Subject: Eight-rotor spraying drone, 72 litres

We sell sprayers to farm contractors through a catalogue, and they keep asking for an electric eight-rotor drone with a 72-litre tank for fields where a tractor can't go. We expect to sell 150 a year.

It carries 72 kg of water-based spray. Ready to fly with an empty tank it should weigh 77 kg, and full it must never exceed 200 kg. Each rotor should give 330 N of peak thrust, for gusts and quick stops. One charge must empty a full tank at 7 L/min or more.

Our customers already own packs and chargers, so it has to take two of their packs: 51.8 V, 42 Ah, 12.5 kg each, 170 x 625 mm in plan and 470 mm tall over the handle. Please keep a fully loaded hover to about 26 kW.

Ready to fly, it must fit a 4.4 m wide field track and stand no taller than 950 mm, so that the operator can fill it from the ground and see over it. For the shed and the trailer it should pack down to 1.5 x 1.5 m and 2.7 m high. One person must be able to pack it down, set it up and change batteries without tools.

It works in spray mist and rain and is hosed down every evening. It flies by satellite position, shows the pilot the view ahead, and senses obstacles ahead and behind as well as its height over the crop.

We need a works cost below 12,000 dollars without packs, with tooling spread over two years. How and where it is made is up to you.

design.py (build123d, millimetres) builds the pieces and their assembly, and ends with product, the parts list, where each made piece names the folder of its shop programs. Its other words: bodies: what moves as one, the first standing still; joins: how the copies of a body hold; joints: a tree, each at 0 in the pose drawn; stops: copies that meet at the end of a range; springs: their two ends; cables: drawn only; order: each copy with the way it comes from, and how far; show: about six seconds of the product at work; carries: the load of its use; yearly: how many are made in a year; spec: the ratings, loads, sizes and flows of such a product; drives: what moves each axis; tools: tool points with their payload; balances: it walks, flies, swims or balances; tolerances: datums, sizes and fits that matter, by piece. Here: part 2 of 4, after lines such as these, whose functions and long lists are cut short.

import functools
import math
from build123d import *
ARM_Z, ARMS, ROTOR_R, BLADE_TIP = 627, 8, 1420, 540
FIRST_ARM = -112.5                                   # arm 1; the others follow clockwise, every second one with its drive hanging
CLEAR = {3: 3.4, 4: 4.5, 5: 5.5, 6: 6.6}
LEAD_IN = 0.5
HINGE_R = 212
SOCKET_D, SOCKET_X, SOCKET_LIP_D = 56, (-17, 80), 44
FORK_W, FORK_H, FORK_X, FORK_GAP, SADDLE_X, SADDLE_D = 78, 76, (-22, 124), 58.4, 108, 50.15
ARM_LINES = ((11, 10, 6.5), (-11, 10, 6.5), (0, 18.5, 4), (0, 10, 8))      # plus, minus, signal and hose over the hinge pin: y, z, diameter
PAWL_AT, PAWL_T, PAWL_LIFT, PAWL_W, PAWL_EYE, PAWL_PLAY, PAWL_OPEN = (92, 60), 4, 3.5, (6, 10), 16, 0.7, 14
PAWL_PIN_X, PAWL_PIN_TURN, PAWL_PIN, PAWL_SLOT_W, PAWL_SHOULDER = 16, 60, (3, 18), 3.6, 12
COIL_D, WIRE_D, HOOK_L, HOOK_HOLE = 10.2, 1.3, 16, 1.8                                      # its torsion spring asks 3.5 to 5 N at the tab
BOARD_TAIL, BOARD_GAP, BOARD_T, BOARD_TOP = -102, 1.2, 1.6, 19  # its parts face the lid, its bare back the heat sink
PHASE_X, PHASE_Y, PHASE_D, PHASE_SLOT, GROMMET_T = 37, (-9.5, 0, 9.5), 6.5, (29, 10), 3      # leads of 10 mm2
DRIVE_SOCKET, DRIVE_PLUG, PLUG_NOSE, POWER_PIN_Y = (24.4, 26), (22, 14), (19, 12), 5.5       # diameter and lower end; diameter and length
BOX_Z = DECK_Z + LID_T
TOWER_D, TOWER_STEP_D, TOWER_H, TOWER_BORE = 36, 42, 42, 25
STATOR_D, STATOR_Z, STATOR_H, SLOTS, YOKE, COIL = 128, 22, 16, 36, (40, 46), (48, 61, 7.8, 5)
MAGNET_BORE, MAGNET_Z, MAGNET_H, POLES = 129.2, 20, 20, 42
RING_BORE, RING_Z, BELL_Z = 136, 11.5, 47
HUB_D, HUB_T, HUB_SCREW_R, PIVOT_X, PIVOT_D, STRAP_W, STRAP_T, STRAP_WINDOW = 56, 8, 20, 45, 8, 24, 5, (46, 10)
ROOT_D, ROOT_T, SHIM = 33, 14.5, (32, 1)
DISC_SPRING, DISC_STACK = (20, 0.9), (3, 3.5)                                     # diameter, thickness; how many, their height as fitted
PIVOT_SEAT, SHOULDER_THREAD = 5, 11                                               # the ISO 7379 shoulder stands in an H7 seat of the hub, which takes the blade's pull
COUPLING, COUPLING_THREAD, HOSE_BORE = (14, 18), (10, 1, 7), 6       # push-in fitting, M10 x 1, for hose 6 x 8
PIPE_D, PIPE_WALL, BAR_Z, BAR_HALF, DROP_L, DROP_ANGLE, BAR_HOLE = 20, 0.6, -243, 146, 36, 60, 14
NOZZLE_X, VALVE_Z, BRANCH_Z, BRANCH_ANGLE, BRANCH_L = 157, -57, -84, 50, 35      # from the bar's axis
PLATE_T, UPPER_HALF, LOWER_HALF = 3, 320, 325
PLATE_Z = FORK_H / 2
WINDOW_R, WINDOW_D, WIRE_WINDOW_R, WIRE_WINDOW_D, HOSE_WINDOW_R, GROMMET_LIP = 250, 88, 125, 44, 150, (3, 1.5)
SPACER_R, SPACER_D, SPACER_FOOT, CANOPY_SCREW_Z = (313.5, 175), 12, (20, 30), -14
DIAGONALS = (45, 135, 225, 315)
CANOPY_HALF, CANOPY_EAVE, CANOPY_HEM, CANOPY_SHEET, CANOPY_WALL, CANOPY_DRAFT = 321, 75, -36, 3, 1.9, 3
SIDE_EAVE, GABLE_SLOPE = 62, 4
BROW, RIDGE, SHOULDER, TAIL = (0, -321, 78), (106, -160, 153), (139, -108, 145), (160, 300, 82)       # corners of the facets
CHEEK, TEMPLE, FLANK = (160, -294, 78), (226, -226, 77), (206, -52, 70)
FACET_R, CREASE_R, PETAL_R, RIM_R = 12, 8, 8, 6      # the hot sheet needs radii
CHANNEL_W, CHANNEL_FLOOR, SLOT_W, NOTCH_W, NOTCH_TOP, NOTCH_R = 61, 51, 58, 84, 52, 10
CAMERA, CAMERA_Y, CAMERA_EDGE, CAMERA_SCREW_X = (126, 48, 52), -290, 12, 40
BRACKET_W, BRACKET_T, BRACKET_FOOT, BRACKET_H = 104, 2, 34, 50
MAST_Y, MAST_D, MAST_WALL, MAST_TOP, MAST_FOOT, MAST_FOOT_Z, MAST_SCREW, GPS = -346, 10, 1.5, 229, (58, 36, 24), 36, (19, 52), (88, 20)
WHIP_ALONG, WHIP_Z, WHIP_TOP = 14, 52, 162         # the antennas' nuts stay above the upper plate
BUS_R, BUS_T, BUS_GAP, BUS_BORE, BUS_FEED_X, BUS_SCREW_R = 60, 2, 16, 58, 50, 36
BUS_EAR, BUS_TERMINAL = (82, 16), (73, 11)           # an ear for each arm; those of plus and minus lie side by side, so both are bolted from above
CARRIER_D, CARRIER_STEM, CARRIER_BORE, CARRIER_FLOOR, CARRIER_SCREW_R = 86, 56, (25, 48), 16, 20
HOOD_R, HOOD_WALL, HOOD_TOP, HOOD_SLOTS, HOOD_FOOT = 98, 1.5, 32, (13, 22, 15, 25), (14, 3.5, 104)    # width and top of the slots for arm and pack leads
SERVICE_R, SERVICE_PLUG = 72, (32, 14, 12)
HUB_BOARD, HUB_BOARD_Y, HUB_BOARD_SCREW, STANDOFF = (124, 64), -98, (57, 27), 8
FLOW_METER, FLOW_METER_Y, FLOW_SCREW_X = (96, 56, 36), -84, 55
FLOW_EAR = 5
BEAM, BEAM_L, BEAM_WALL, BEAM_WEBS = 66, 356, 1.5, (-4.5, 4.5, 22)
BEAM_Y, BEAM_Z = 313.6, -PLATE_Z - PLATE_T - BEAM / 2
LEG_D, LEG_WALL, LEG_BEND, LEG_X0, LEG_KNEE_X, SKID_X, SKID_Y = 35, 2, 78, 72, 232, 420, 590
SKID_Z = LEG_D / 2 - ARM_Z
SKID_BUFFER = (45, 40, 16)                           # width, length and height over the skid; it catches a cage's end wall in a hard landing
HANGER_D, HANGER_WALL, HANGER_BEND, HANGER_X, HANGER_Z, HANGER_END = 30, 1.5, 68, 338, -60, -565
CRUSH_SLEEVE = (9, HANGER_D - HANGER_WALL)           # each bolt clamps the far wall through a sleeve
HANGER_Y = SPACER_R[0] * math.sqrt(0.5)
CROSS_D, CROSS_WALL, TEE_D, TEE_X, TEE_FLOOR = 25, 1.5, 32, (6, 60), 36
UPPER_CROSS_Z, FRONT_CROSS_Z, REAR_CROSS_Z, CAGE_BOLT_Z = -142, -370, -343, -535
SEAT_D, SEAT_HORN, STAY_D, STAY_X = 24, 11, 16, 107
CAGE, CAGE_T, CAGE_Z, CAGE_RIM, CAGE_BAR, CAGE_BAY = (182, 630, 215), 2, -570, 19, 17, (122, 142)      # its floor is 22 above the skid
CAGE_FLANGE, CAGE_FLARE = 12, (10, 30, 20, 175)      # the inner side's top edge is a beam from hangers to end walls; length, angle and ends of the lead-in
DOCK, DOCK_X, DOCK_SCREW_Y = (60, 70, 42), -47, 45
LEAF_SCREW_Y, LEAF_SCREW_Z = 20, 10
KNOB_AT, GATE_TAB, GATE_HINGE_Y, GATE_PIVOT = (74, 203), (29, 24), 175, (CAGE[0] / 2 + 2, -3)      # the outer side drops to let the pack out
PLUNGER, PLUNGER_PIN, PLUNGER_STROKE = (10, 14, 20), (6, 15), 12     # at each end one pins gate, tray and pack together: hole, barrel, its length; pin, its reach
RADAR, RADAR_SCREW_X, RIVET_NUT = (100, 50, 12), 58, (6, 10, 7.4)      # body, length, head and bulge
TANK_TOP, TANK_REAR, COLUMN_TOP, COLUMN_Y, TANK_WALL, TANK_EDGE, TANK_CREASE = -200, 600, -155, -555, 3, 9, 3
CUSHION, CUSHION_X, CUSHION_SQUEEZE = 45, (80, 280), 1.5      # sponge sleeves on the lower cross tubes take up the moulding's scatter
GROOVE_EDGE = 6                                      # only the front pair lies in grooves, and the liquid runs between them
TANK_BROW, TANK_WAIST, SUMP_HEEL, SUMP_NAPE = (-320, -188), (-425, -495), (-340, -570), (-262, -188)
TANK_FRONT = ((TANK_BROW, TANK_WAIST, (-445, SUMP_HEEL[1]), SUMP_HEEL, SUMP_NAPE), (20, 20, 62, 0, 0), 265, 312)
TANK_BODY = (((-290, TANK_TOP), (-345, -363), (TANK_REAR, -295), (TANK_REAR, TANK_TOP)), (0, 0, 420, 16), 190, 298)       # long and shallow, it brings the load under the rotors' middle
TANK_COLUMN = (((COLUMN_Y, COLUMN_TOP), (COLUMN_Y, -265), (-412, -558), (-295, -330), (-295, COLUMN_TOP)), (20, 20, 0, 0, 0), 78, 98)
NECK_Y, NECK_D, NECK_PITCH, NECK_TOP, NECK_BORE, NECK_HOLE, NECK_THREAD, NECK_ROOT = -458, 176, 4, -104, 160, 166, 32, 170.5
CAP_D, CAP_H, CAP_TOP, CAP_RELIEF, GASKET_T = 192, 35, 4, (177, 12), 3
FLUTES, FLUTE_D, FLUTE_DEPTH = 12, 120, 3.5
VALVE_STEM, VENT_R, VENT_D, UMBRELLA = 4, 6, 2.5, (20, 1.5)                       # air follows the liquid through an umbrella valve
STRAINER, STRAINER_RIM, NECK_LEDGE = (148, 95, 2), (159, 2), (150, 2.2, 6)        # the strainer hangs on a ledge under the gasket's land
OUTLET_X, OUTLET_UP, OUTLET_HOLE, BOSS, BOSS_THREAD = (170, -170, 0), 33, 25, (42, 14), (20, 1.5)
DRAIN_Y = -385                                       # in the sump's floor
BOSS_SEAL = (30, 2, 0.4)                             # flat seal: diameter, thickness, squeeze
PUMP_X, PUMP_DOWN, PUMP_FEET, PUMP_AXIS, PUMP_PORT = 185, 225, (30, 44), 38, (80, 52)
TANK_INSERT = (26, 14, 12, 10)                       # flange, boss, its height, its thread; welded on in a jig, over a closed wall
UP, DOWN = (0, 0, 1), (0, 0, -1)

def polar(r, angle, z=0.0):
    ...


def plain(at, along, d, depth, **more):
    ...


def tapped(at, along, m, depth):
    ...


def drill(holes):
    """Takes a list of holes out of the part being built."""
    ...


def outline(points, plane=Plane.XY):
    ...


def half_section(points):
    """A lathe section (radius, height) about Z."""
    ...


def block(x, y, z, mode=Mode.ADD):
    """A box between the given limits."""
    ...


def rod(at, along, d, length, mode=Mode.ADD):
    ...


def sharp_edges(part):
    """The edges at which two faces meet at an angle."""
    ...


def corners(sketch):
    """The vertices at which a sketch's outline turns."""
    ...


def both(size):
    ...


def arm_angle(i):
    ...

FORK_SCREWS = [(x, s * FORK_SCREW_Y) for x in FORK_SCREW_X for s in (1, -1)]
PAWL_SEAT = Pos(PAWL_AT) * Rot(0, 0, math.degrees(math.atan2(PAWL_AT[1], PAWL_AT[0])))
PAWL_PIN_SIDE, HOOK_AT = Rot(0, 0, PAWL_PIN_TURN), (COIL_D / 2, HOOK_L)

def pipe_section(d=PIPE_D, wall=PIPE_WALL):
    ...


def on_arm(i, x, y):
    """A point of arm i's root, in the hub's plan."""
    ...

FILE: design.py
FORK_BOLTS = [on_arm(i, x, y) for i in range(ARMS) for x, y in FORK_SCREWS]
PAWL_SEATS = [Rot(0, 0, arm_angle(i)) * Pos(HINGE_R, 0, 0) * PAWL_SEAT for i in range(ARMS)]
BEAM_BOLTS = [p for p in FORK_BOLTS if abs(p[1]) > BEAM_Y - BEAM / 2]
SPACERS = [(r, a) for r in SPACER_R for a in DIAGONALS]
CARRIER_SCREWS = [polar(CARRIER_SCREW_R, a)[:2] for a in (90, 210, 330)]
BRACKET_SCREWS = [(s * CAMERA_SCREW_X, CAMERA_Y + BRACKET_FOOT - 10) for s in (1, -1)]
HOOD_SCREWS = [(0, s * HOOD_FOOT[2]) for s in (1, -1)]
FLOW_SCREWS = [(s * FLOW_SCREW_X, FLOW_METER_Y) for s in (1, -1)]
HUB_BOARD_SCREWS = [(sx * HUB_BOARD_SCREW[0], sy * HUB_BOARD_SCREW[1]) for sx in (1, -1) for sy in (1, -1)]


def plate_outline(half, spacer_screw, windows):
    with BuildSketch() as plate:
        RegularPolygon(half, ARMS, major_radius=False, rotation=FIRST_ARM)
        Circle(HINGE_R + FORK_X[1] + 60, mode=Mode.INTERSECT)
        with PolarLocations(HINGE_R + FORK_X[1], ARMS, FIRST_ARM):
            Rectangle(60, FORK_W + 4, align=(Align.MAX, Align.CENTER))
            Rectangle(60, 2 * FORK_W, align=(Align.MIN, Align.CENTER), mode=Mode.SUBTRACT)
        with Locations(*FORK_BOLTS):
            Circle(CLEAR[5] / 2, mode=Mode.SUBTRACT)
        with Locations(*[polar(r, a) for r, a in SPACERS]):
            Circle(CLEAR[spacer_screw] / 2, mode=Mode.SUBTRACT)
        with Locations(*[polar(WINDOW_R, a) for a in windows]):
            Circle(WINDOW_D / 2, mode=Mode.SUBTRACT)
        with PolarLocations(WIRE_WINDOW_R, len(DIAGONALS), DIAGONALS[0]):
            Circle(WIRE_WINDOW_D / 2, mode=Mode.SUBTRACT)
    return plate.sketch


def lower_plate_outline():
    with BuildSketch() as plate:
        add(plate_outline(LOWER_HALF, 6, (0, 45, 90, 135, 180, 225, 315)))
        with PolarLocations(HOSE_WINDOW_R, ARMS, FIRST_ARM):
            Circle(WIRE_WINDOW_D / 2, mode=Mode.SUBTRACT)
        with PolarLocations(HINGE_R + 40, ARMS, FIRST_ARM):
            SlotOverall(112, 44, mode=Mode.SUBTRACT)
        with Locations(*CARRIER_SCREWS):
            Circle(CLEAR[4] / 2, mode=Mode.SUBTRACT)
    return plate.sketch


LOWER_PLATE_HOLES = [tapped((x, y, PLATE_T), DOWN, 3, PLATE_T) for x, y in BRACKET_SCREWS + FLOW_SCREWS + HOOD_SCREWS]


def make_lower_plate():
    with BuildPart() as plate:
        extrude(lower_plate_outline(), amount=PLATE_T)
        drill(LOWER_PLATE_HOLES)
    return plate.part


def pawl_slot():
    """The pawl's pin meets one end when it is shut and the other when it is open."""
    short = math.degrees((PAWL_SLOT_W - PAWL_PIN[0]) / 2 / PAWL_PIN_X) - 0.1
    with BuildSketch() as slot:
        with BuildLine() as path:
            CenterArc((0, 0), PAWL_PIN_X, PAWL_PIN_TURN + short - PAWL_OPEN, PAWL_OPEN - 2 * short)
        SlotArc(path.wire(), PAWL_SLOT_W)
    return slot.sketch


def upper_plate_outline():
    """The round end of each long slot stops the folded arm."""
    stop_slot = pawl_slot()
    with BuildSketch() as plate:
        add(plate_outline(UPPER_HALF, 5, range(0, 360, 45)))
        with PolarLocations(HINGE_R + 100, ARMS, FIRST_ARM):
            SlotCenterToCenter(200, SOCKET_D + 0.3, mode=Mode.SUBTRACT)
        with Locations(*PAWL_SEATS):
            add(stop_slot, mode=Mode.SUBTRACT)
    return plate.sketch


UPPER_PLATE_HOLES = [tapped((x, HUB_BOARD_Y + y, PLATE_T), DOWN, 3, PLATE_T) for x, y in HUB_BOARD_SCREWS]
UPPER_PLATE_HOLES += [hole for seat in PAWL_SEATS for hole in (plain((seat * Pos(0, 0, PLATE_T)).position, DOWN, 6.1, PLATE_T), plain((seat * PAWL_PIN_SIDE * Pos(*HOOK_AT, PLATE_T)).position, DOWN, HOOK_HOLE, PLATE_T))]


def make_upper_plate():
    with BuildPart() as plate:
        extrude(upper_plate_outline(), amount=PLATE_T)
        drill(UPPER_PLATE_HOLES)
    return plate.part


SPACER_THREADS = (15, 12)
SPACER_HOLES = [tapped((SPACER_FOOT[0] / 2, 0, PLATE_Z + CANOPY_SCREW_Z), (-1, 0, 0), 4, 11)]


def make_hub_spacer():
    (foot, foot_h), r, c = SPACER_FOOT, SPACER_D / 2, LEAD_IN
    with BuildPart() as spacer:
        revolve(half_section([(0, 0), (foot / 2 - c, 0), (foot / 2, c), (foot / 2, foot_h), (r, foot_h + 4), (r, FORK_H - c), (r - c, FORK_H), (0, FORK_H)]), Axis.Z)
        drill([tapped((0, 0, 0), UP, 6, SPACER_THREADS[0]), tapped((0, 0, FORK_H), DOWN, 5, SPACER_THREADS[1]), *SPACER_HOLES])
    return spacer.part


CLINCH = {4: (5.4, 7.9, 2), 5: (6.35, 8.7, 2), 6: (8.75, 11, 4.1)}      # self-clinching nuts: hole, body, its height


def bus_outline():
    (reach, wide), (x, y) = BUS_EAR, BUS_TERMINAL
    with BuildSketch() as plate:
        Circle(BUS_R)
        with PolarLocations(0, ARMS, FIRST_ARM):
            with Locations((reach, y)):
                Rectangle(reach - BUS_FEED_X, wide, align=(Align.MAX, Align.CENTER))
        fillet(corners(plate), 3)
        Circle(BUS_BORE / 2, mode=Mode.SUBTRACT)
        with PolarLocations(0, ARMS, FIRST_ARM):
            with Locations((x, y)):
                Circle(CLINCH[5][0] / 2, mode=Mode.SUBTRACT)
        with PolarLocations(BUS_FEED_X, 2):
            Circle(CLINCH[6][0] / 2, mode=Mode.SUBTRACT)
        with PolarLocations(BUS_SCREW_R, 2, 60):
            Circle(CLEAR[4] / 2, mode=Mode.SUBTRACT)
    return plate.sketch


def make_bus_plate():
    with BuildPart() as plate:
        extrude(bus_outline(), amount=BUS_T)
    return plate.part


BUS_SCREWS = [[polar(BUS_SCREW_R, a + turn)[:2] for turn in (0, 180)] for a in (60, 120)]       # plus above, minus below


CARRIER_HOLES = [*[tapped((x, y, -PLATE_Z), UP, 4, CARRIER_FLOOR) for x, y in CARRIER_SCREWS], *[tapped((x, y, BUS_GAP / 2), DOWN, 4, BUS_GAP) for pair in BUS_SCREWS for x, y in pair]]


def make_bus_carrier():
    h, stem, (low, high), floor = BUS_GAP / 2, CARRIER_STEM / 2, CARRIER_BORE, CARRIER_FLOOR - PLATE_Z
    with BuildPart() as carrier:
        revolve(half_section([(low / 2, -PLATE_Z), (stem - 1, -PLATE_Z), (stem, 1 - PLATE_Z), (stem, -h), (CARRIER_D / 2, -h), (CARRIER_D / 2, h),
                              (stem, h), (stem, h + 2), (stem - 1, h + 3), (high / 2, h + 3), (high / 2, floor), (low / 2, floor)]), Axis.Z)
        drill(CARRIER_HOLES)
    return carrier.part


SERVICE_Z = HOOD_TOP - HOOD_WALL - SERVICE_PLUG[2] / 2


def make_bus_hood():
    """Built in the hub's frame. It is lowered over the bolted leads, and keeps drips, tools and fingers off the bus."""
    (arm_w, arm_top, pack_w, pack_top), (foot_w, foot_t, screw_r), low = HOOD_SLOTS, HOOD_FOOT, (Align.CENTER, Align.CENTER, Align.MIN)
    with BuildPart() as hood:
        with Locations((0, 0, -PLATE_Z)):
            Cylinder(HOOD_R, HOOD_TOP + PLATE_Z, align=low)
            Box(foot_w, 2 * screw_r + foot_w, foot_t, align=low)
            Cylinder(HOOD_R - HOOD_WALL, HOOD_TOP + PLATE_Z - HOOD_WALL, align=low, mode=Mode.SUBTRACT)
            with PolarLocations(HOOD_R, ARMS, FIRST_ARM):
                for y, top in ((BUS_TERMINAL[1], arm_top), (-BUS_TERMINAL[1], arm_top - BUS_GAP - BUS_T)):
                    with Locations((0, y)):
                        Box(10, arm_w, top + PLATE_Z, align=low, mode=Mode.SUBTRACT)
            with PolarLocations(HOOD_R, 2):
                Box(10, pack_w, pack_top + PLATE_Z, align=low, mode=Mode.SUBTRACT)
        with Locations((0, 0, SERVICE_Z - 0.2)):
            with PolarLocations(HOOD_R, len(DIAGONALS), DIAGONALS[0]):
                Box(10, SERVICE_PLUG[1] + 0.6, SERVICE_PLUG[2] + 0.4, mode=Mode.SUBTRACT)
        drill([plain((x, y, -PLATE_Z), UP, CLEAR[3], foot_t) for x, y in HOOD_SCREWS])
    return hood.part


def make_hub_board():
    with BuildPart() as board:
        with BuildSketch():
            RectangleRounded(*HUB_BOARD, 3)
        extrude(amount=BOARD_T)
        drill([plain((x, y, 0), UP, 3.2, BOARD_T) for x, y in HUB_BOARD_SCREWS])
    return board.part


def facet(a, b, c, inset):
    """The plane through three corners, moved inward; it looks down, into the canopy."""
    way = (Vector(b) - Vector(a)).cross(Vector(c) - Vector(a)).normalized()
    way = way if way.Z < 0 else -way
    return Plane(Vector(a) + way * inset, z_dir=way)


def flipped(p):
    return (-p[0], p[1], p[2])


def skirt(z, inset=0.0):
    """How far the canopy's skirt stands from the centre at a height."""
    return CANOPY_HALF - inset + (CANOPY_EAVE - z) * math.tan(math.radians(CANOPY_DRAFT))


@functools.cache
def hump_core():
    """The canopy's faceted middle, less the radius of its edges."""
    flanks = [(RIDGE, CHEEK, TEMPLE), (RIDGE, TEMPLE, SHOULDER), (SHOULDER, TAIL, FLANK)]
    with BuildPart() as core:
        block(both(800), both(800), (CANOPY_HEM - 30, 200))
        for corners in (*flanks, *[map(flipped, f) for f in flanks], (BROW, RIDGE, flipped(RIDGE)), (TAIL, RIDGE, flipped(RIDGE))):
            split(bisect_by=facet(*corners, FACET_R))
    return core.part


@functools.cache
def canopy_form(inset, hem):
    """The canopy as a solid, with a channel for each folded arm, and all its faces moved inward by inset."""
    core, floor, draft = hump_core(), CHANNEL_FLOOR - inset, math.radians(CANOPY_DRAFT)
    with BuildPart() as form:
        add(core.solid().offset_3d([], FACET_R - inset))
        for s in (1, -1):
            with BuildPart():
                block(sorted((s * SHOULDER[0], s * 450)), both(900), (CANOPY_HEM - 20, 200))
                split(bisect_by=facet((s * CANOPY_HALF, -100, SIDE_EAVE), (s * CANOPY_HALF, 100, SIDE_EAVE), (0, 0, SIDE_EAVE + CANOPY_HALF * math.tan(math.radians(GABLE_SLOPE))), inset))
        for angle in range(0, 360, 360 // ARMS):
            split(bisect_by=on_skirt(angle, 0, 0, inset), keep=Keep.BOTTOM)
        split(bisect_by=Plane.XY.offset(hem))
        fillet(sharp_edges(form.part).sort_by(SortBy.LENGTH)[-2:], CREASE_R + inset)
        with BuildSketch(Plane.XY.offset(floor)):
            with PolarLocations(HINGE_R + 100, ARMS, FIRST_ARM):
                SlotCenterToCenter(200, CHANNEL_W + 2 * inset * (1 - math.sin(draft)) / math.cos(draft))
        extrude(amount=RIDGE[2], taper=-CANOPY_DRAFT, mode=Mode.SUBTRACT)
        fillet(sharp_edges(form.part).filter_by(lambda e: e.center().Z > floor and abs((e % 0.5).Z) > 0.95), PETAL_R - inset)
        fillet(sharp_edges(form.part).filter_by(lambda e: e.center().Z > floor + 1), RIM_R - inset)
    return form.part


def on_skirt(angle, along, z, inset=0.0):
    """A plane on the skirt's face that looks toward this angle; its z points outward."""
    at = Vector(skirt(z, inset), along, z).rotate(Axis.Z, angle)
    out = Vector(math.cos(math.radians(CANOPY_DRAFT)), 0, math.sin(math.radians(CANOPY_DRAFT))).rotate(Axis.Z, angle)
    return Plane(at, x_dir=Vector(0, 1, 0).rotate(Axis.Z, angle), z_dir=out)


WHIPS = [(45, -WHIP_ALONG), (135, WHIP_ALONG)]
MAST_HOLES = [(s * MAST_SCREW[0], CLEAR[4] - 0.5) for s in (1, -1)] + [(0, 7)]
CANOPY_HOLES = [*[plain(polar(skirt(CANOPY_SCREW_Z) + 1, a, CANOPY_SCREW_Z), polar(-1, a), CLEAR[4] + 0.5, 5) for a in DIAGONALS],
                *[plain(p.origin + p.z_dir, -p.z_dir, d, 5) for p, d in [*[(on_skirt(a, along, WHIP_Z), 6.5) for a, along in WHIPS], *[(on_skirt(-90, x, MAST_SCREW[1]), d) for x, d in MAST_HOLES]]]]
CAMERA_NOTCH = (CAMERA[0] + 4, CAMERA[2] / 2 + 2)


def arm_slot():
    """The opening in a channel's floor."""
    with BuildSketch() as slot:
        with Locations((HINGE_R + 70, 0)):
            SlotCenterToCenter(140, SLOT_W)
    return slot.sketch


def fork_notch():
    with BuildSketch() as notch:
        with Locations((CANOPY_HALF + 20, 0)):
            RectangleRounded(50, NOTCH_W, NOTCH_R + 0.5)
    return notch.sketch


def make_canopy():
    with BuildPart() as canopy:
        add(canopy_form(0, CANOPY_HEM))
        add(canopy_form(CANOPY_WALL, CANOPY_HEM - 10), mode=Mode.SUBTRACT)
        for i in range(ARMS):
            extrude(Pos(0, 0, CHANNEL_FLOOR + 1) * Rot(0, 0, arm_angle(i)) * arm_slot(), amount=CANOPY_HEM - CHANNEL_FLOOR - 2, mode=Mode.SUBTRACT)
            extrude(Pos(0, 0, NOTCH_TOP) * Rot(0, 0, arm_angle(i)) * fork_notch(), amount=CANOPY_HEM - NOTCH_TOP - 1, mode=Mode.SUBTRACT)
        with BuildSketch(Plane.XZ.offset(CANOPY_HALF - 10)):
            with Locations((0, CAMERA_NOTCH[1])):
                RectangleRounded(CAMERA_NOTCH[0], 100, NOTCH_R, align=(Align.CENTER, Align.MAX))
        extrude(amount=30, mode=Mode.SUBTRACT)
        drill(CANOPY_HOLES)
    return canopy.part


BRACKET_HOLES = [*[plain((x, y - CAMERA_Y, 0), UP, CLEAR[3], BRACKET_T) for x, y in BRACKET_SCREWS],
                 *[plain((s * CAMERA_SCREW_X, 0, PLATE_Z), (0, 1, 0), CLEAR[4], BRACKET_T) for s in (1, -1)], plain((0, 0, PLATE_Z), (0, 1, 0), 12, BRACKET_T)]


def make_camera_bracket():
    t = BRACKET_T
    with BuildPart() as bracket:
        extrude(outline([(0, 0), (BRACKET_FOOT, 0), (BRACKET_FOOT, t), (t, t), (t, BRACKET_H), (0, BRACKET_H)], Plane.YZ), amount=BRACKET_W / 2, both=True)
        corners = bracket.edges().filter_by(Axis.X).sort_by_distance((0, 0, 0))
        fillet(corners[1], t)
        fillet(bracket.edges().filter_by(Axis.X).sort_by_distance((0, 0, 0))[0], 2 * t)
        drill(BRACKET_HOLES)
    return bracket.part


MAST_Z0 = MAST_FOOT_Z + MAST_FOOT[2] - 6


def make_mast_foot():
    """Built in the hub's frame: its back lies on the sloping skirt."""
    w, deep, h = MAST_FOOT
    with BuildPart() as foot:
        block(both(w), (-CANOPY_HALF - deep, -CANOPY_HALF + 5), (MAST_FOOT_Z, MAST_FOOT_Z + h))
        fillet(foot.edges().filter_by(Axis.Z).group_by(Axis.Y)[0], 12)
        split(bisect_by=on_skirt(-90, 0, MAST_FOOT_Z))
        rod((0, MAST_Y, MAST_FOOT_Z + h), UP, MAST_D + 8, 16)
        back = [on_skirt(-90, x, MAST_SCREW[1]) for x, _ in MAST_HOLES]
        drill([*[plain(p.origin - p.z_dir, p.z_dir, 2.8, 15) for p in back[:2]], plain((0, MAST_Y, MAST_Z0 + 8), UP, MAST_D + 0.3, 20), plain((0, MAST_Y, MAST_FOOT_Z + 8), UP, 7, 30)])
        block(both(7), (MAST_Y, -CANOPY_HALF + 5), (MAST_FOOT_Z + 8, MAST_FOOT_Z + h - 2), Mode.SUBTRACT)
    return foot.part


MAST_L = MAST_TOP - GPS[1] - MAST_Z0 - 8


def make_mast():
    with BuildPart() as mast:
        extrude(pipe_section(MAST_D, MAST_WALL), amount=MAST_L)
    return mast.part


# ================================================================ Landing frame
def beam_section():
    """A sleeve for the hoop, and a web on each side of each bolt."""
    w = BEAM_WALL
    with BuildSketch() as section:
        RectangleRounded(BEAM, BEAM, 3)
        with BuildSketch(mode=Mode.SUBTRACT) as voids:
            Rectangle(BEAM - 2 * w, BEAM - 2 * w)
            Circle(LEG_D / 2 + 0.15 + w, mode=Mode.SUBTRACT)
            with Locations(*[(y, 0) for y in BEAM_WEBS]):
                Rectangle(w, BEAM, mode=Mode.SUBTRACT)
            fillet(voids.vertices(), 1)
        Circle(LEG_D / 2 + 0.15, mode=Mode.SUBTRACT)
    return section.sketch


BEAM_HOLES = [*[plain((x, y + BEAM_Y, BEAM / 2), DOWN, CLEAR[5], BEAM) for x, y in BEAM_BOLTS if y < 0],
              *[plain((s * RADAR_SCREW_X, -BEAM / 2, 0), (0, 1, 0), RIVET_NUT[0], 5, countersink=RIVET_NUT[2]) for s in (1, -1)]]


def make_leg_beam():
    with BuildPart() as beam:
        extrude(Plane.YZ * beam_section(), amount=BEAM_L / 2, both=True)
        drill(BEAM_HOLES)
    return beam.part

LEG_PATH = [(LEG_X0, -BEAM_Y, BEAM_Z), (LEG_KNEE_X, -BEAM_Y, BEAM_Z), (SKID_X, -SKID_Y, SKID_Z), (SKID_X, SKID_Y, SKID_Z), (LEG_KNEE_X, BEAM_Y, BEAM_Z), (LEG_X0, BEAM_Y, BEAM_Z)]
LEG_HOLES = [plain((x, y, BEAM_Z + LEG_D / 2), DOWN, CLEAR[5], LEG_D) for x, y in BEAM_BOLTS if x > 0 and abs(abs(y) - BEAM_Y) < 1]


def bent_tube(corners, d, wall, radius, holes):
    """A tube along straight runs, with one bend radius at every corner."""
    corners = [Vector(p) for p in corners]
    with BuildPart() as tube:
        with BuildLine() as path:
            start = corners[0]
            for before, corner, after in zip(corners, corners[1:], corners[2:]):
                come, go = (corner - before).normalized(), (after - corner).normalized()
                back = radius * math.tan(math.radians(come.get_angle(go)) / 2)
                Line(start, corner - come * back)
                TangentArc(corner - come * back, corner + go * back, tangent=come)
                start = corner + go * back
            Line(start, corners[-1])
        sweep(Plane(corners[0], z_dir=corners[1] - corners[0]) * pipe_section(d, wall), path.wire())
        drill(holes)
    return tube.part


def make_landing_hoop():
    return bent_tube(LEG_PATH, LEG_D, LEG_WALL, LEG_BEND, LEG_HOLES)


def make_skid_buffer():
    """A saddle on the skid; its origin is on the tube's axis."""
    wide, length, high = SKID_BUFFER
    with BuildPart() as buffer:
        block(both(wide), both(length), (0, LEG_D / 2 + high))
        rod((0, -length, 0), (0, 1, 0), LEG_D, 2 * length, Mode.SUBTRACT)
    return buffer.part


HANGER_PATH = [(-HANGER_X, 0, HANGER_END), (-HANGER_X, 0, HANGER_Z), (HANGER_X, 0, HANGER_Z), (HANGER_X, 0, HANGER_END)]
HANGER_BOLTS = [*[((s * HANGER_Y, 0, HANGER_Z - HANGER_D / 2), UP) for s in (1, -1)],
                *[((s * (HANGER_X + HANGER_D / 2), 0, z), (-s, 0, 0)) for s in (1, -1) for z in (UPPER_CROSS_Z, REAR_CROSS_Z, FRONT_CROSS_Z, CAGE_BOLT_Z)]]
HANGER_HOLES = [plain(at, along, CLEAR[6], HANGER_D) for at, along in HANGER_BOLTS]
SLEEVE_SEATS = [plain(at, along, CRUSH_SLEEVE[0] + 0.1, CRUSH_SLEEVE[1], point=118) for at, along in HANGER_BOLTS]


def make_hanger():
    return bent_tube(HANGER_PATH, HANGER_D, HANGER_WALL, HANGER_BEND, HANGER_HOLES + SLEEVE_SEATS)


SEAT_TOP = -PLATE_Z - PLATE_T - HANGER_Z


def coved_bush(d, bore, z0, z1, tube):
    """A bush about Z whose end at z0 fits a tube that lies along X."""
    with BuildPart() as bush:
        rod((0, 0, z0), UP, d, z1 - z0)
        rod((0, 0, z0), UP, bore, z1 - z0, Mode.SUBTRACT)
        rod((-d, 0, 0), (1, 0, 0), tube, 2 * d, Mode.SUBTRACT)
    return bush.part


def make_hanger_seat():
    return coved_bush(SEAT_D, CLEAR[6], SEAT_HORN, SEAT_TOP, HANGER_D)


STAY_Z = (10.5, UPPER_CROSS_Z - TANK_TOP - TANK_INSERT[2])


def make_tank_stay():
    return coved_bush(STAY_D, CLEAR[5], *STAY_Z, CROSS_D)


TEE_BORE, TEE_PILOT = CROSS_D + 0.15, 20


def make_tee_socket():
    (z0, z1), r, bore, c = TEE_X, TEE_D / 2, TEE_BORE / 2, LEAD_IN
    with BuildPart() as tee:
        revolve(half_section([(0, z0), (r, z0), (r, z1 - 1), (r - 1, z1), (bore + c, z1), (bore, z1 - c), (bore, TEE_FLOOR), (TEE_PILOT / 2, TEE_FLOOR), (TEE_PILOT / 2, TEE_FLOOR - 1), (0, TEE_FLOOR - 1)]), Axis.Z)
        rod((-TEE_D, 0, 0), (1, 0, 0), HANGER_D, 2 * TEE_D, Mode.SUBTRACT)
        drill([tapped((0, 0, z0), UP, 6, TEE_FLOOR - z0)])
    return tee.part


CROSS_HALF = HANGER_X - TEE_FLOOR
CROSS_HOLES = [*[plain((s * STAY_X, 0, CROSS_D / 2), DOWN, CLEAR[5], CROSS_D) for s in (1, -1)], *[plain((s * RADAR_SCREW_X, 0, -CROSS_D / 2), UP, RIVET_NUT[0], 5, countersink=RIVET_NUT[2]) for s in (1, -1)]]


def make_cross_tube():
    with BuildPart() as tube:
        extrude(Plane.YZ * pipe_section(CROSS_D, CROSS_WALL), amount=CROSS_HALF, both=True)
        drill(CROSS_HOLES)
    return tube.part


def braced_bay(width, height):
    """The four openings round a cross brace."""
    with BuildSketch() as bay:
        Rectangle(width, height)
        for s in (1, -1):
            Rectangle(2 * (width + height), CAGE_BAR, rotation=s * math.degrees(math.atan2(height, width)), mode=Mode.SUBTRACT)
        fillet(bay.vertices(), 2)
    return bay.sketch


TRAY_W = CAGE[0] - 2 * CAGE_T
DOCK_SCREWS = [(DOCK_X, s * DOCK_SCREW_Y) for s in (1, -1)]


def tray_floor_openings():
    with BuildSketch() as openings:
        with Locations(*[(0, s * y) for s in (1, -1) for y in (118, 232)]):
            RectangleRounded(TRAY_W - 2 * CAGE_RIM, 92, 12)
        with Locations((34, 0)):
            RectangleRounded(72, 100, 12)
        with Locations(*DOCK_SCREWS):
            Circle(CLEAR[5] / 2)
    return openings.sketch


def tray_end_openings():
    with BuildSketch() as openings:
        with Locations((0, CAGE[2] / 2)):
            add(braced_bay(TRAY_W - 2 * CAGE_RIM + 6, CAGE[2] - 2 * CAGE_RIM))
        with Locations(KNOB_AT):
            Circle(CLEAR[6] / 2)
    return openings.sketch


def flare_section():
    """Each end wall bends outward at its open edge, to lead the pack in."""
    t, x, y, (length, angle, *_) = CAGE_T, TRAY_W / 2, CAGE[1] / 2, CAGE_FLARE
    bends = [(Vector(x + r * math.tan(math.radians(angle / 2)), y + t - r), r) for r in (2 * t, t)]
    ends = [at + Vector(polar(length + at.X - x, angle)) for at, _ in bends]
    with BuildSketch() as flare:
        Polygon((x - t, y - t), bends[0][0], *ends, bends[1][0], (x - t, y), align=None)
        for at, r in bends:
            fillet(flare.vertices().sort_by_distance(at)[0], r)
        mirror(about=Plane.XZ)
    return flare.sketch


def make_cage_tray():
    t, half, h = CAGE_T, CAGE[1] / 2, CAGE[2]
    with BuildPart() as tray:
        with BuildSketch(Plane.YZ) as section:
            Polygon((-half, h), (-half, 0), (half, 0), (half, h), (half - t, h), (half - t, t), (t - half, t), (t - half, h), align=None)
            fillet(section.vertices().group_by(Axis.Y)[1], t)
            fillet(section.vertices().group_by(Axis.Y)[0], 2 * t)
        extrude(amount=TRAY_W / 2, both=True)
        extrude(Plane.XY.offset(CAGE_FLARE[2]) * flare_section(), amount=CAGE_FLARE[3] - CAGE_FLARE[2], dir=UP)
        extrude(tray_floor_openings(), amount=t, mode=Mode.SUBTRACT)
        extrude(Plane.XZ * tray_end_openings(), amount=CAGE[1], both=True, mode=Mode.SUBTRACT)
    return tray.part


CAGE_BOLTS = [(s * HANGER_Y, z - CAGE_Z) for s in (1, -1) for z in (FRONT_CROSS_Z, CAGE_BOLT_Z)]


def cage_wall(length, height):
    with BuildSketch() as wall:
        Rectangle(length, height, align=(Align.CENTER, Align.MIN))
        fillet(wall.vertices().group_by(Axis.Y)[0], 2 * CAGE_T)
        with Locations((0, CAGE[2] / 2)):
            with GridLocations(CAGE_BAY[1], 0, 3, 1):
                add(braced_bay(CAGE_BAY[0], CAGE[2] - 2 * CAGE_RIM), mode=Mode.SUBTRACT)
            with GridLocations(CAGE[1] - 2 * CAGE_RIM - 56, 0, 2, 1):
                RectangleRounded(56, CAGE[2] - 2 * CAGE_RIM, 8, mode=Mode.SUBTRACT)
    return wall.sketch


def cage_side_outline():
    with BuildSketch() as side:
        add(cage_wall(CAGE[1], CAGE[2] - 2 * CAGE_T))
        with Locations(*CAGE_BOLTS):
            Circle(CLEAR[6] / 2, mode=Mode.SUBTRACT)
    return side.sketch


GATE_HALF, GATE_L, FLANGE_L = CAGE[1] / 2 + 2 * CAGE_T, CAGE[1] - 4 * CAGE_T, CAGE[1] - 2 * CAGE_T - 1
LEAF_SCREWS = [(side * GATE_HINGE_Y + s * LEAF_SCREW_Y, LEAF_SCREW_Z) for side in (1, -1) for s in (1, -1)]
GATE_HOLES = [*[plain((x, y, CAGE_T), DOWN, CLINCH[4][0], CAGE_T) for x, y in LEAF_SCREWS],
              *[plain((s * GATE_HALF, KNOB_AT[1], KNOB_AT[0] - TRAY_W / 2), (-s, 0, 0), PLUNGER[0] - 0.2, CAGE_T, ream=PLUNGER[0]) for s in (1, -1)]]


def make_cage_gate():
    """Its inner face is at z = 0; a tab at each end reaches round the tray."""
    t, (reach, high) = CAGE_T, GATE_TAB
    with BuildPart() as gate:
        extrude(cage_wall(GATE_L, CAGE[2]), amount=t)
        with BuildSketch(Plane.XZ.offset(-CAGE[2])) as tabs:
            Polygon((GATE_L / 2 - t, 0), (GATE_HALF - t, 0), (GATE_HALF - t, t - reach), (GATE_HALF, t - reach), (GATE_HALF, t), (GATE_L / 2 - t, t), align=None)
            fillet(tabs.vertices().sort_by_distance((GATE_HALF - t, 0))[0], t)
            fillet(tabs.vertices().sort_by_distance((GATE_HALF, t))[0], 2 * t)
            mirror(about=Plane.YZ)
        extrude(amount=high)
        drill(GATE_HOLES)
    return gate.part


def make_cage_side():
    """Its face toward the hangers is at z = 0."""
    t, h = CAGE_T, CAGE[2]
    with BuildPart() as side:
        extrude(cage_side_outline(), amount=t)
        with BuildSketch(Plane.YZ) as flange:
            Polygon((h - 3 * t, 0), (h, 0), (h, CAGE_FLANGE), (h - t, CAGE_FLANGE), (h - t, t), (h - 3 * t, t), align=None)
            fillet(flange.vertices().sort_by_distance((h - t, t))[0], t)
            fillet(flange.vertices().sort_by_distance((h, 0))[0], 2 * t)
        extrude(amount=FLANGE_L / 2, both=True)
    return side.part


# ================================================================ Tank
@functools.cache
def slab_core(points, bevels, flat, half):
    """An anticlockwise outline in YZ, flat out to each side and then bevelled, less the radius of its edges."""
    with BuildPart() as core:
        Box(2 * (half - TANK_EDGE), 2000, 2000)
        for a, b, bevel in zip(points, points[1:] + points[:1], bevels):
            inward = Vector(0, a[1] - b[1], b[0] - a[0]).normalized()
            for side in (0, 1, -1) if bevel else (0,):
                way = (inward - Vector(side * bevel / (half - flat), 0, 0)).normalized()
                split(bisect_by=Plane(Vector(side * flat, *a) + way * TANK_EDGE, z_dir=way))
    return core.part


@functools.cache
def tank_form(inset):
    """The tank as a solid, with all its faces moved inward by inset."""
    cores = [slab_core(*part) for part in (TANK_FRONT, TANK_BODY, TANK_COLUMN)]
    with BuildPart() as form:
        for core in cores:
            add(core.solid().offset_3d([], TANK_EDGE - inset))
        fillet(sharp_edges(form.part), TANK_CREASE + inset)
        groove = CUSHION / 2 - CUSHION_SQUEEZE + inset
        for s in (1, -1):
            with Locations(Plane((s * CUSHION_X[0], -HANGER_Y, FRONT_CROSS_Z), x_dir=DOWN, z_dir=(s, 0, 0))):
                Sphere(groove, arc_size2=0, align=None, mode=Mode.SUBTRACT)
                Cylinder(groove, HANGER_X, align=(Align.CENTER, Align.CENTER, Align.MIN), mode=Mode.SUBTRACT)
        fillet(sharp_edges(form.part), GROOVE_EDGE - inset)
    return form.part


def pump_plane(side):
    """On the tank's sloping front: x toward the pump's head, z outward."""
    top, down = Vector(0, *TANK_BROW), (Vector(0, *TANK_WAIST) - Vector(0, *TANK_BROW)).normalized()
    return Plane(top + down * PUMP_DOWN + Vector(side * PUMP_X, 0, 0), x_dir=(side, 0, 0), z_dir=down.cross(Vector(1, 0, 0)))


def outlet_plane(x):
    """On the sump's rear wall: x toward the nearer flank, z outward."""
    heel, up = Vector(x, *SUMP_HEEL), (Vector(0, *SUMP_NAPE) - Vector(0, *SUMP_HEEL)).normalized()
    return Plane(heel + up * OUTLET_UP, x_dir=(math.copysign(1, x), 0, 0), z_dir=up.cross(Vector(1, 0, 0)))


PUMP_HOLES = [(sx * PUMP_FEET[0], sy * PUMP_FEET[1]) for sx in (1, -1) for sy in (1, -1)]
STAYS = [(sx * STAY_X, sy * HANGER_Y) for sy in (-1, 1) for sx in (1, -1)]
TANK_PORTS = [*map(outlet_plane, OUTLET_X), Plane((0, DRAIN_Y, SUMP_HEEL[1]), x_dir=(1, 0, 0), z_dir=DOWN)]
TANK_HOLES = [plain(port.origin, -port.z_dir, OUTLET_HOLE, 8) for port in TANK_PORTS]


def make_tank():
    with BuildPart() as tank:
        add(tank_form(0))
        add(tank_form(TANK_WALL), mode=Mode.SUBTRACT)
        rod((0, NECK_Y, COLUMN_TOP), DOWN, NECK_HOLE, 2 * TANK_WALL, Mode.SUBTRACT)
        drill(TANK_HOLES)
    return tank.part


NECK_H = NECK_TOP - COLUMN_TOP
NECK_FOOT = 6


def make_filler_neck():
    """Its origin is on its rim."""
    r, bore, root, spigot, end, (ledge, top, under) = NECK_D / 2, NECK_BORE / 2, NECK_ROOT / 2, NECK_HOLE / 2 - 0.1, -NECK_H - TANK_WALL, NECK_LEDGE
    with BuildPart() as neck:
        revolve(half_section([(bore, 0), (root, 0), (r, root - r), (r, -NECK_THREAD), (root, -NECK_THREAD), (root, NECK_FOOT - NECK_H), (r, NECK_FOOT - NECK_H), (r, -NECK_H),
                              (spigot, -NECK_H), (spigot, end + LEAD_IN), (spigot - LEAD_IN, end), (bore, end), (bore, -under), (ledge / 2, -under), (ledge / 2, -top), (bore, -top)]), Axis.Z)
    return neck.part


CAP_VENTS = [plain(polar(VENT_R, a, CAP_TOP), DOWN, VENT_D, CAP_TOP) for a in DIAGONALS]


FLUTE_R = CAP_D / 2 - FLUTE_DEPTH + FLUTE_D / 2


def cap_flutes():
    with BuildSketch() as flutes:
        with PolarLocations(FLUTE_R, FLUTES):
            Circle(FLUTE_D / 2)
    return flutes.sketch


def make_filler_cap():
    """Its origin is on the face that presses the gasket."""
    r, thread, low, relief, relief_h = CAP_D / 2, NECK_D / 2, CAP_TOP - CAP_H, CAP_RELIEF[0] / 2, CAP_RELIEF[1]
    with BuildPart() as cap:
        revolve(half_section([(VALVE_STEM / 2, 0), (relief, 0), (relief, -relief_h), (thread, -relief_h), (thread, low + 1), (thread + 1, low), (r - 1, low), (r, low + 1),
                              (r, CAP_TOP - 2), (r - 2, CAP_TOP), (VALVE_STEM / 2, CAP_TOP)]), Axis.Z)
        extrude(cap_flutes(), amount=CAP_H, both=True, mode=Mode.SUBTRACT)
        drill(CAP_VENTS)
    return cap.part


def make_cap_gasket():
    with BuildPart() as gasket:
        extrude(pipe_section(NECK_D + 1, (NECK_D + 1 - NECK_BORE) / 2), amount=GASKET_T)
    return gasket.part


def make_strainer():
    # The mesh in its windows is left out
    (d, deep, w), (rim, rim_t) = STRAINER, STRAINER_RIM
    r, low = d / 2, d / 2 - 22
    with BuildPart() as basket:
        revolve(half_section([(0, -deep), (low, -deep), (r, -6), (r, 0), (rim / 2, 0), (rim / 2, rim_t), (r - w, rim_t), (r - w, -6), (low - w, w - deep), (0, w - deep)]), Axis.Z)
        with Locations((0, 0, -deep / 2 - 4)):
            with PolarLocations(r - 10, 18):
                Box(40, 12, deep - 26, mode=Mode.SUBTRACT)
        with Locations((0, 0, -deep)):
            with GridLocations(0, 16, 1, 4):
                Box(64, 12, 3 * w, mode=Mode.SUBTRACT)
    return basket.part


def make_outlet_boss():
    (d, h), thread, spigot = BOSS, BOSS_THREAD[0] / 2, OUTLET_HOLE / 2 - 0.05
    with BuildPart() as boss:
        revolve(half_section([(thread, -TANK_WALL), (spigot - LEAD_IN, -TANK_WALL), (spigot, LEAD_IN - TANK_WALL), (spigot, 0), (d / 2, 0), (d / 2, h - 1), (d / 2 - 1, h), (thread, h)]), Axis.Z)
    return boss.part


# ================================================================ Bought parts, modelled simply
HEADS = {"ISO4762": {3: (5.5, 3), 4: (7, 4), 5: (8.5, 5), 6: (10, 6)}, "ISO7380": {3: (5.7, 1.65), 4: (7.6, 2.2), 5: (9.5, 2.75), 6: (10.5, 3.3)}, "TAPPING": {3.5: (6.6, 2.9)}}


def hexagon(across, z0, z1, mode=Mode.ADD):
    add(Solid.extrude(outline([polar(across / math.sqrt(3), 60 * k) for k in range(6)], Plane.XY.offset(z0)), (0, 0, z1 - z0)), mode=mode)


@functools.cache
def screw(name):
    kind, size = name.split()
    d, length = (float(v) for v in size.lstrip("M").split("x"))
    head, h = HEADS[kind][d]
    crown = [(head / 2, 0.9 * h), (0.45 * head, h)] if kind == "ISO4762" else [(head / 2, 0.15 * h), (0.4 * head, 0.6 * h), (0.22 * head + 0.3, h)]
    with BuildPart() as part:
        revolve(half_section([(0, -length), (0.4 * d, -length), (d / 2, 0.1 * d - length), (d / 2, 0), (head / 2, 0), *crown, (0, h)]), Axis.Z)
        hexagon(0.8 * d if kind == "ISO4762" else 0.55 * d, 0.45 * h, h, Mode.SUBTRACT)
    return part.part


def set_screw(length):
    """ISO 4026, M3."""
    return turned((0, -length), (1.15, -length), (1.5, 0.35 - length), (1.5, 0), (0.8, 0), (0.8, -1.5), (0, -1.5))


def nut(d, across, h):
    with BuildPart() as part:
        hexagon(across, 0, h)
        rod((0, 0, 0), UP, d, h, Mode.SUBTRACT)
    return part.part


def ring(bore, d, h):
    with BuildPart() as part:
        extrude(pipe_section(d, (d - bore) / 2), amount=h)
    return part.part


def turned(*points):
    with BuildPart() as part:
        revolve(half_section(points), Axis.Z)
    return part.part


def make_e_clip():
    with BuildPart() as clip:
        extrude(pipe_section(16, 4), amount=1)
        block((0, 9), both(6.6), (0, 1), Mode.SUBTRACT)
    return clip.part


def o_ring(bore, cord):
    with BuildPart() as seal:
        Torus((bore + cord) / 2, cord / 2)
    return seal.part


def grommet_for(hole, sheet, lip, flange):
    r = hole / 2
    return turned((r - lip, -flange), (r + lip, -flange), (r + lip, 0), (r, 0), (r, sheet), (r + lip, sheet), (r + lip, sheet + flange), (r - lip, sheet + flange))


def make_rivet_nut():
    """As set: a flush head, and a bulge behind the wall."""
    r, length, wide = RIVET_NUT[0] / 2, RIVET_NUT[1], RIVET_NUT[2] / 2
    return turned((2, 0), (wide, 0), (r, wide - r), (r, 1.9), (wide, 2.2), (wide, 3), (r, 3.5), (r, length), (2, length))


def clinch_nut(m):
    hole, body, h = CLINCH[m]
    return turned((m / 2, -0.9), (hole / 2, -0.9), (hole / 2, 0), (body / 2, 0), (body / 2, h), (m / 2, h))


BLADE_SHOULDER = round(PIVOT_SEAT + 2 * SHIM[1] + ROOT_T + STRAP_T + DISC_STACK[1])


def shoulder_screw(shoulder):
    """ISO 7379, 8 with M6."""
    r, tip = PIVOT_D / 2 - 0.03, -shoulder - SHOULDER_THREAD
    with BuildPart() as bolt:
        revolve(half_section([(0, tip), (2.4, tip), (3, tip + 0.6), (3, -shoulder), (r, -shoulder), (r, 0), (6.5, 0), (6.5, 5), (6, 5.5), (0, 5.5)]), Axis.Z)
        hexagon(4, 2.2, 5.5, Mode.SUBTRACT)
    return bolt.part


def make_disc_spring():
    """The stack of one pivot: the discs lie rim to rim and bore to bore, and the top one bears on the bolt's head."""
    (d, t), (count, height), bore = DISC_SPRING, DISC_STACK, PIVOT_D / 2 + 0.1
    h = height / count
    disc = [(bore, h - t), (d / 2 - 0.5, 0), (d / 2, 0), (d / 2, t), (bore + 0.5, h), (bore, h)]
    with BuildPart() as stack:
        for k in range(count):
            revolve(half_section([(r, k * h + (h - z if k % 2 else z)) for r, z in disc]), Axis.Z)
    return stack.part


LEG_TURN = math.degrees(math.acos((COIL_D + PAWL_PIN[0] + WIRE_D) / 2 / PAWL_PIN_X))
LEG_START = Vector(polar(COIL_D / 2, LEG_TURN, PAWL_SHOULDER - 1))
LEG_TIP, HOOK_TIP = LEG_START + Vector(polar(PAWL_PIN_X + 2, LEG_TURN - 90)), Vector(*HOOK_AT, 0.5 - PLATE_T)


def make_pawl_spring():
    """One leg presses the pawl's pin, the other is hooked into the plate."""
    low, wound = PAWL_LIFT + PAWL_T + 0.2 + WIRE_D / 2, 720 - LEG_TURN
    coil = [polar(COIL_D / 2, -wound * k / 12, low + (LEG_START.Z - low) * k / 12) for k in range(13)]
    with BuildPart() as spring:
        with BuildLine() as wire:
            FilletPolyline(HOOK_TIP, (*HOOK_AT, low), (HOOK_AT[0], 0, low), radius=1.5 * WIRE_D)
            heading = (0, -1, 0)
            for a, b in zip(coil, [*coil[1:], LEG_TIP]):
                heading = TangentArc(a, b, tangent=heading) % 1
        with BuildSketch(Plane(HOOK_TIP)):
            Circle(WIRE_D / 2)
        sweep(path=wire.wire())
    return spring.part


@functools.cache
def make_stator_core():
    with BuildPart() as core:
        with BuildSketch():
            Circle(YOKE[1])
            with PolarLocations(STATOR_D / 2 - 0.2, SLOTS):
                Rectangle(20, 4, align=(Align.MAX, Align.CENTER))
                Rectangle(2, 8.5, align=(Align.MAX, Align.CENTER))
            Circle(TOWER_D / 2 + 0.025, mode=Mode.SUBTRACT)
            with PolarLocations((TOWER_STEP_D / 2 + YOKE[0]) / 2, 6):
                Circle(9, mode=Mode.SUBTRACT)
        extrude(amount=STATOR_H)
    return core.part


def make_stator_winding():
    r0, r1, width, head = COIL
    with BuildPart() as winding:
        with Locations((0, 0, STATOR_H / 2)):
            with PolarLocations((r0 + r1) / 2, SLOTS):
                Box(r1 - r0, width, STATOR_H + 2 * head)
                Box(r1 - r0, 4, STATOR_H, mode=Mode.SUBTRACT)
        extrude(Plane.XY.offset(-head) * pipe_section(2 * r0 + 4, r0 + 2 - PHASE_X + 4), amount=3)
    return winding.part


def make_magnets():
    with BuildPart() as magnets:
        with BuildSketch():
            add(pipe_section(RING_BORE - 0.1, (RING_BORE - 0.1 - MAGNET_BORE) / 2))
            with PolarLocations(MAGNET_BORE / 2, POLES):
                Rectangle(5, 1.4, mode=Mode.SUBTRACT)
        extrude(amount=MAGNET_H)
    return magnets.part


DROP_WAY = Vector(math.cos(math.radians(DROP_ANGLE)), 0, -math.sin(math.radians(DROP_ANGLE)))
BRANCH = Vector(NOZZLE_X - BAR_HALF, 0, BRANCH_Z)
BRANCH_WAYS = [Vector(s * math.sin(math.radians(BRANCH_ANGLE)), 0, -math.cos(math.radians(BRANCH_ANGLE))) for s in (1, -1)]


def make_nozzle_body():
    """From the cross bar's corner: push-fit inlet, diaphragm check valve, two outlets."""
    x, inlet = NOZZLE_X - BAR_HALF, DROP_WAY * DROP_L
    with BuildPart() as body:
        rod(inlet - DROP_WAY * 14, DROP_WAY, 27, 24)
        rod((x, 0, -38), DOWN, 24, -38 - BRANCH_Z + 6)
        rod((x, -22, VALVE_Z), (0, 1, 0), 33, 40)
        with Locations(Plane((x, -17, VALVE_Z), z_dir=(0, 1, 0))):
            for turn in (30, 90, 150):
                Box(46, 7, 9, rotation=(0, 0, turn))
        for way in BRANCH_WAYS:
            rod((x, 0, BRANCH_Z), way, 20, BRANCH_L + 14)
            rod((x, 0, BRANCH_Z), way, 7, BRANCH_L + 14, Mode.SUBTRACT)
        rod(inlet, -DROP_WAY, PIPE_D - 0.08, 16, Mode.SUBTRACT)
        rod(inlet, DROP_WAY, 14, 8, Mode.SUBTRACT)
        rod((x + 4, 0, -36), DOWN, 8, -36 - BRANCH_Z + 4, Mode.SUBTRACT)
    return body.part


def make_nozzle_cap():
    with BuildPart() as cap:
        revolve(half_section([(10, 0), (17, 0), (17, 12), (16, 13), (16, 24), (14, 26), (7, 26), (6, 30), (0.8, 30), (0.8, 26), (3.5, 22), (3.5, 14), (10, 14)]), Axis.Z)
        for s in (1, -1):
            extrude(half_section([(s * 15, 0), (s * 18, 0), (s * 23, 19), (s * 23, 24), (s * 15, 24)]), amount=3.5, both=True)
            block(both(4), sorted((s * 15, s * 18.5)), (0, 24))
    return cap.part


PUMP_ROTOR, PUMP_BOSS = (30, -38, 22), (66, 20, 34)


def make_pump():
    (port_x, port_y), z, (rotor, x0, x1) = PUMP_PORT, PUMP_AXIS, PUMP_ROTOR
    with BuildPart() as pump:
        with BuildSketch(Plane.XY.offset(TANK_INSERT[2])):
            with GridLocations(2 * PUMP_FEET[0], 0, 2, 1):
                SlotCenterToCenter(2 * PUMP_FEET[1], 20, rotation=90)
            Rectangle(2 * PUMP_FEET[0], 50)
            with Locations(*PUMP_HOLES):
                Circle(CLEAR[5] / 2, mode=Mode.SUBTRACT)
        extrude(amount=5)
        revolve(Pos(0, 0, z) * outline([(-52, 0), (-52, 28), (-49, 31), (-42, 31), (-42, 30), (-41, 30), (-41, 31), (24, 31), (24, 33), (52, 33), (52, 29), (92, 29), (96, 22), (96, 0)]), Axis((0, 0, z), (1, 0, 0)))
        for turn in DIAGONALS:
            y, up, _ = polar(30, turn)
            rod((30, y, z + up), (1, 0, 0), 12, 60)
            rod((90, y, z + up), (1, 0, 0), 8, 3)
            if up > 0:
                rod((-49, y, z + up), (1, 0, 0), 7, 79)
        rod((PUMP_BOSS[0], 0, z), UP, PUMP_BOSS[1], PUMP_BOSS[2])
        rod((PUMP_BOSS[0], 0, z + PUMP_BOSS[2]), DOWN, PUMP_BOSS[1] - 6, 2, Mode.SUBTRACT)
        block((52, 91), both(3), (z, z + PUMP_BOSS[2] - 2))
        rod((port_x, -34, z), (0, 1, 0), 24, 68)
        rod((port_x, -port_y, z), (0, 1, 0), 12, 2 * port_y)
        rod((port_x, -port_y, z), (0, 1, 0), 8, 2 * port_y, Mode.SUBTRACT)
        rod((x0 - 1, 0, z), (1, 0, 0), rotor + 1, x1 - x0 + 2, Mode.SUBTRACT)
        rod((-52, 0, z), (1, 0, 0), 8.06, 105, Mode.SUBTRACT)
        rod((34, 0, z), (1, 0, 0), 28, 14, Mode.SUBTRACT)
    return pump.part


def make_pump_rotor():
    rotor, x0, x1 = PUMP_ROTOR
    with BuildPart() as part:
        rod((x0, 0, 0), (1, 0, 0), rotor, x1 - x0)
        rod((-51, 0, 0), (1, 0, 0), 8, 103.8)
        rod((36, 1.5, 0), (1, 0, 0), 22, 10)
    return part.part


def make_tank_insert():
    flange, d, h, deep = TANK_INSERT
    return turned((0, 0), (flange / 2, 0), (flange / 2, 2), (d / 2, 4), (d / 2, h), (2.5, h), (2.5, h - deep), (0, h - deep))


def make_drain_plug():
    with BuildPart() as plug:
        rod((0, 0, 0), DOWN, BOSS_THREAD[0], BOSS[1])
        rod((0, 0, 0), UP, BOSS_SEAL[0], 2)
        hexagon(22, 2, 7)
    return plug.part


FILTER_BARB = (48, 46)


def make_filter():
    """The lever at its neck shuts the tank off before the bowl is opened."""
    with BuildPart() as part:
        revolve(half_section([(7, -14), (10, -14), (10, 0), (19, 0), (19, 22), (22, 24), (22, 70), (19, 70), (19, 92), (14, 98), (0, 98), (0, 94), (15, 90), (15, 26), (7, 18)]), Axis.Z)
        rod((16, 0, FILTER_BARB[0]), (1, 0, 0), 12, FILTER_BARB[1] - 16)
        block(both(8), (0, 30), (7, 13))
        rod((0, 0, 0), UP, 14, 18, Mode.SUBTRACT)
        rod((0, 0, FILTER_BARB[0]), (1, 0, 0), 8, FILTER_BARB[1], Mode.SUBTRACT)
    return part.part


FLOW_IN_X, FLOW_OUT_X, FLOW_BARB = 26, (14, 36), 18


def make_flow_meter():
    """Hangs from z = 0."""
    w, deep, h = FLOW_METER
    with BuildPart() as meter:
        block(both(w), both(deep), (-h, 0))
        fillet(meter.edges().filter_by(Axis.Z), 8)
        block(both(2 * FLOW_SCREW_X + 12), both(16), (-FLOW_EAR, 0))
        drill([plain((s * FLOW_SCREW_X, 0, 0), DOWN, CLEAR[3], FLOW_EAR) for s in (1, -1)])
        for s in (1, -1):
            rod((s * FLOW_IN_X, -deep / 2, -h + 12), (0, -1, 0), 12, FLOW_BARB)
            rod((s * FLOW_IN_X, -deep / 2 - FLOW_BARB, -h + 12), (0, 1, 0), 8, deep, Mode.SUBTRACT)
            rod((s * FLOW_OUT_X[0], deep / 2 - FLOW_BARB, -h + 12), (s, 0, 0), 8, FLOW_OUT_X[1] - FLOW_OUT_X[0], Mode.SUBTRACT)
            for x in FLOW_OUT_X:
                rod((s * x, deep / 2 - 4, -h + 12), (0, 1, 0), COUPLING[0], FLOW_BARB + 4)
                rod((s * x, deep / 2 - FLOW_BARB, -h + 12), (0, 1, 0), HOSE_BORE, 2 * FLOW_BARB, Mode.SUBTRACT)
    return meter.part


def cased_module(size, fan=0):
    with BuildPart() as case:
        Box(*size, align=(Align.CENTER, Align.CENTER, Align.MIN))
        fillet(case.edges().filter_by(Axis.Z), 4)
        chamfer(case.edges().group_by(Axis.Z)[-1], 1.2)
        if fan:
            extrude(Plane.XY.offset(size[2]) * pipe_section(fan, fan / 3), amount=-6, mode=Mode.SUBTRACT)
    return case.part


def make_camera():
    """Its back is at y = 0."""
    w, deep, h = CAMERA
    with BuildPart() as camera:
        with BuildSketch(Plane.XZ):
            RectangleRounded(w, h, CAMERA_EDGE)
        extrude(amount=deep)
        chamfer(camera.edges().group_by(Axis.Y)[0], 2)
        for x, d in ((0, 22), (-44, 24), (44, 24)):
            rod((x, -deep, 0), (0, 1, 0), d, 3, Mode.SUBTRACT)
            rod((x, 1 - deep, 0), (0, 1, 0), d - 10, 2)
        drill([plain((s * CAMERA_SCREW_X, 0, 0), (0, -1, 0), 4, 9) for s in (1, -1)])
    return camera.part


def make_radar(on_tube=False):
    """Its back is at z = 0."""
    with BuildPart() as radar:
        add(cased_module(RADAR))
        with BuildSketch():
            SlotCenterToCenter(2 * RADAR_SCREW_X, 14)
        extrude(amount=3)
        if on_tube:
            block(both(RADAR[0] - 10), both(22), (-4, 0))
            rod((-RADAR[0], 0, -CROSS_D / 2), (1, 0, 0), CROSS_D, 2 * RADAR[0], Mode.SUBTRACT)
        drill([plain((s * RADAR_SCREW_X, 0, 0), UP, CLEAR[4], 3) for s in (1, -1)])
    return radar.part


WHIP_OUT = 17


def make_whip():
    """From its seat on the skirt; y is up the skirt."""
    length = WHIP_TOP - WHIP_Z
    with BuildPart() as whip:
        rod((0, 0, -9), UP, 6, 9)
        rod((0, 0, 0), UP, 11, WHIP_OUT + 6)
        upright = Plane((0, 0, WHIP_OUT), z_dir=(0, math.cos(math.radians(CANOPY_DRAFT)), math.sin(math.radians(CANOPY_DRAFT))))
        rod(upright.origin, upright.z_dir, 10, 0.7 * length)
        add(Solid.make_cone(5, 2, 0.3 * length, upright.offset(0.7 * length)))
    return whip.part


def make_service_plug():
    """Plug and socket as one."""
    length, w, h = SERVICE_PLUG
    with BuildPart() as plug:
        block((0, length), both(w), both(h))
        chamfer(plug.edges().filter_by(Axis.X).group_by(Axis.Z)[0], 2)
    return plug.part


SOCKET_TOP = BOX_Z + BOARD_TOP - BOARD_T


def make_drive_socket():
    """Its pins, which are soldered through the board, are left out."""
    (d, low), (nose, deep) = DRIVE_SOCKET, PLUG_NOSE
    with BuildPart() as socket:
        revolve(half_section([(0, SOCKET_TOP), (d / 2, SOCKET_TOP), (d / 2, low + 1), (d / 2 - 1, low), (nose / 2, low), (nose / 2, low + deep), (0, low + deep)]), Axis.Z)
        block((nose / 2 - 1, nose / 2 + 1), both(2), (low, low + deep))
    return socket.part


def make_drive_plug():
    (d, low), (nose, deep), seat = DRIVE_PLUG, PLUG_NOSE, DRIVE_SOCKET[1]
    with BuildPart() as plug:
        revolve(half_section([(0, low), (d / 2 - 1, low), (d / 2, low + 1), (d / 2, seat), (nose / 2 + 0.01, seat), (nose / 2 + 0.01, seat + deep - 1), (nose / 2 - 0.5, seat + deep - 0.5), (0, seat + deep - 0.5)]), Axis.Z)
        block((nose / 2 - 1.2, nose), both(2.4), (seat, seat + deep), Mode.SUBTRACT)
    return plug.part


def make_coupling():
    (d, h), (thread_d, _, thread_l), hose = COUPLING, COUPLING_THREAD, ARM_LINES[3][2]
    return turned((HOSE_BORE / 2, -thread_l), (thread_d / 2, -thread_l), (thread_d / 2, 0), (d / 2, 0), (d / 2, h - 3), (d / 2 - 2, h - 3), (d / 2 - 2, h - 1), (d / 2 - 0.5, h - 1), (d / 2 - 0.5, h),
                  (hose / 2, h), (hose / 2, 3), (HOSE_BORE / 2, 3))


ARM_LUG, ARM_FUSE, ARM_LUG_T = (9, 24), (11, 40), 2      # barrel and how far it reaches


def arm_lug(barrel, reach):
    with BuildPart() as lug:
        with BuildSketch():
            with Locations((5, 0)):
                SlotCenterToCenter(10, 11)
            Circle(2.65, mode=Mode.SUBTRACT)
        extrude(amount=ARM_LUG_T)
        rod((9, 0, barrel / 2 + 0.2), (1, 0, 0), barrel, reach - 9)
    return lug.part


LUG_L, LUG_Z = 40, 7

def make_lug():
    with BuildPart() as lug:
        with BuildSketch():
            with Locations((6, 0)):
                SlotCenterToCenter(12, 16)
            Circle(3.2, mode=Mode.SUBTRACT)
        extrude(amount=2.5)
        rod((16, 0, LUG_Z), (1, 0, 0), 13.6, LUG_L - 16)
    return lug.part
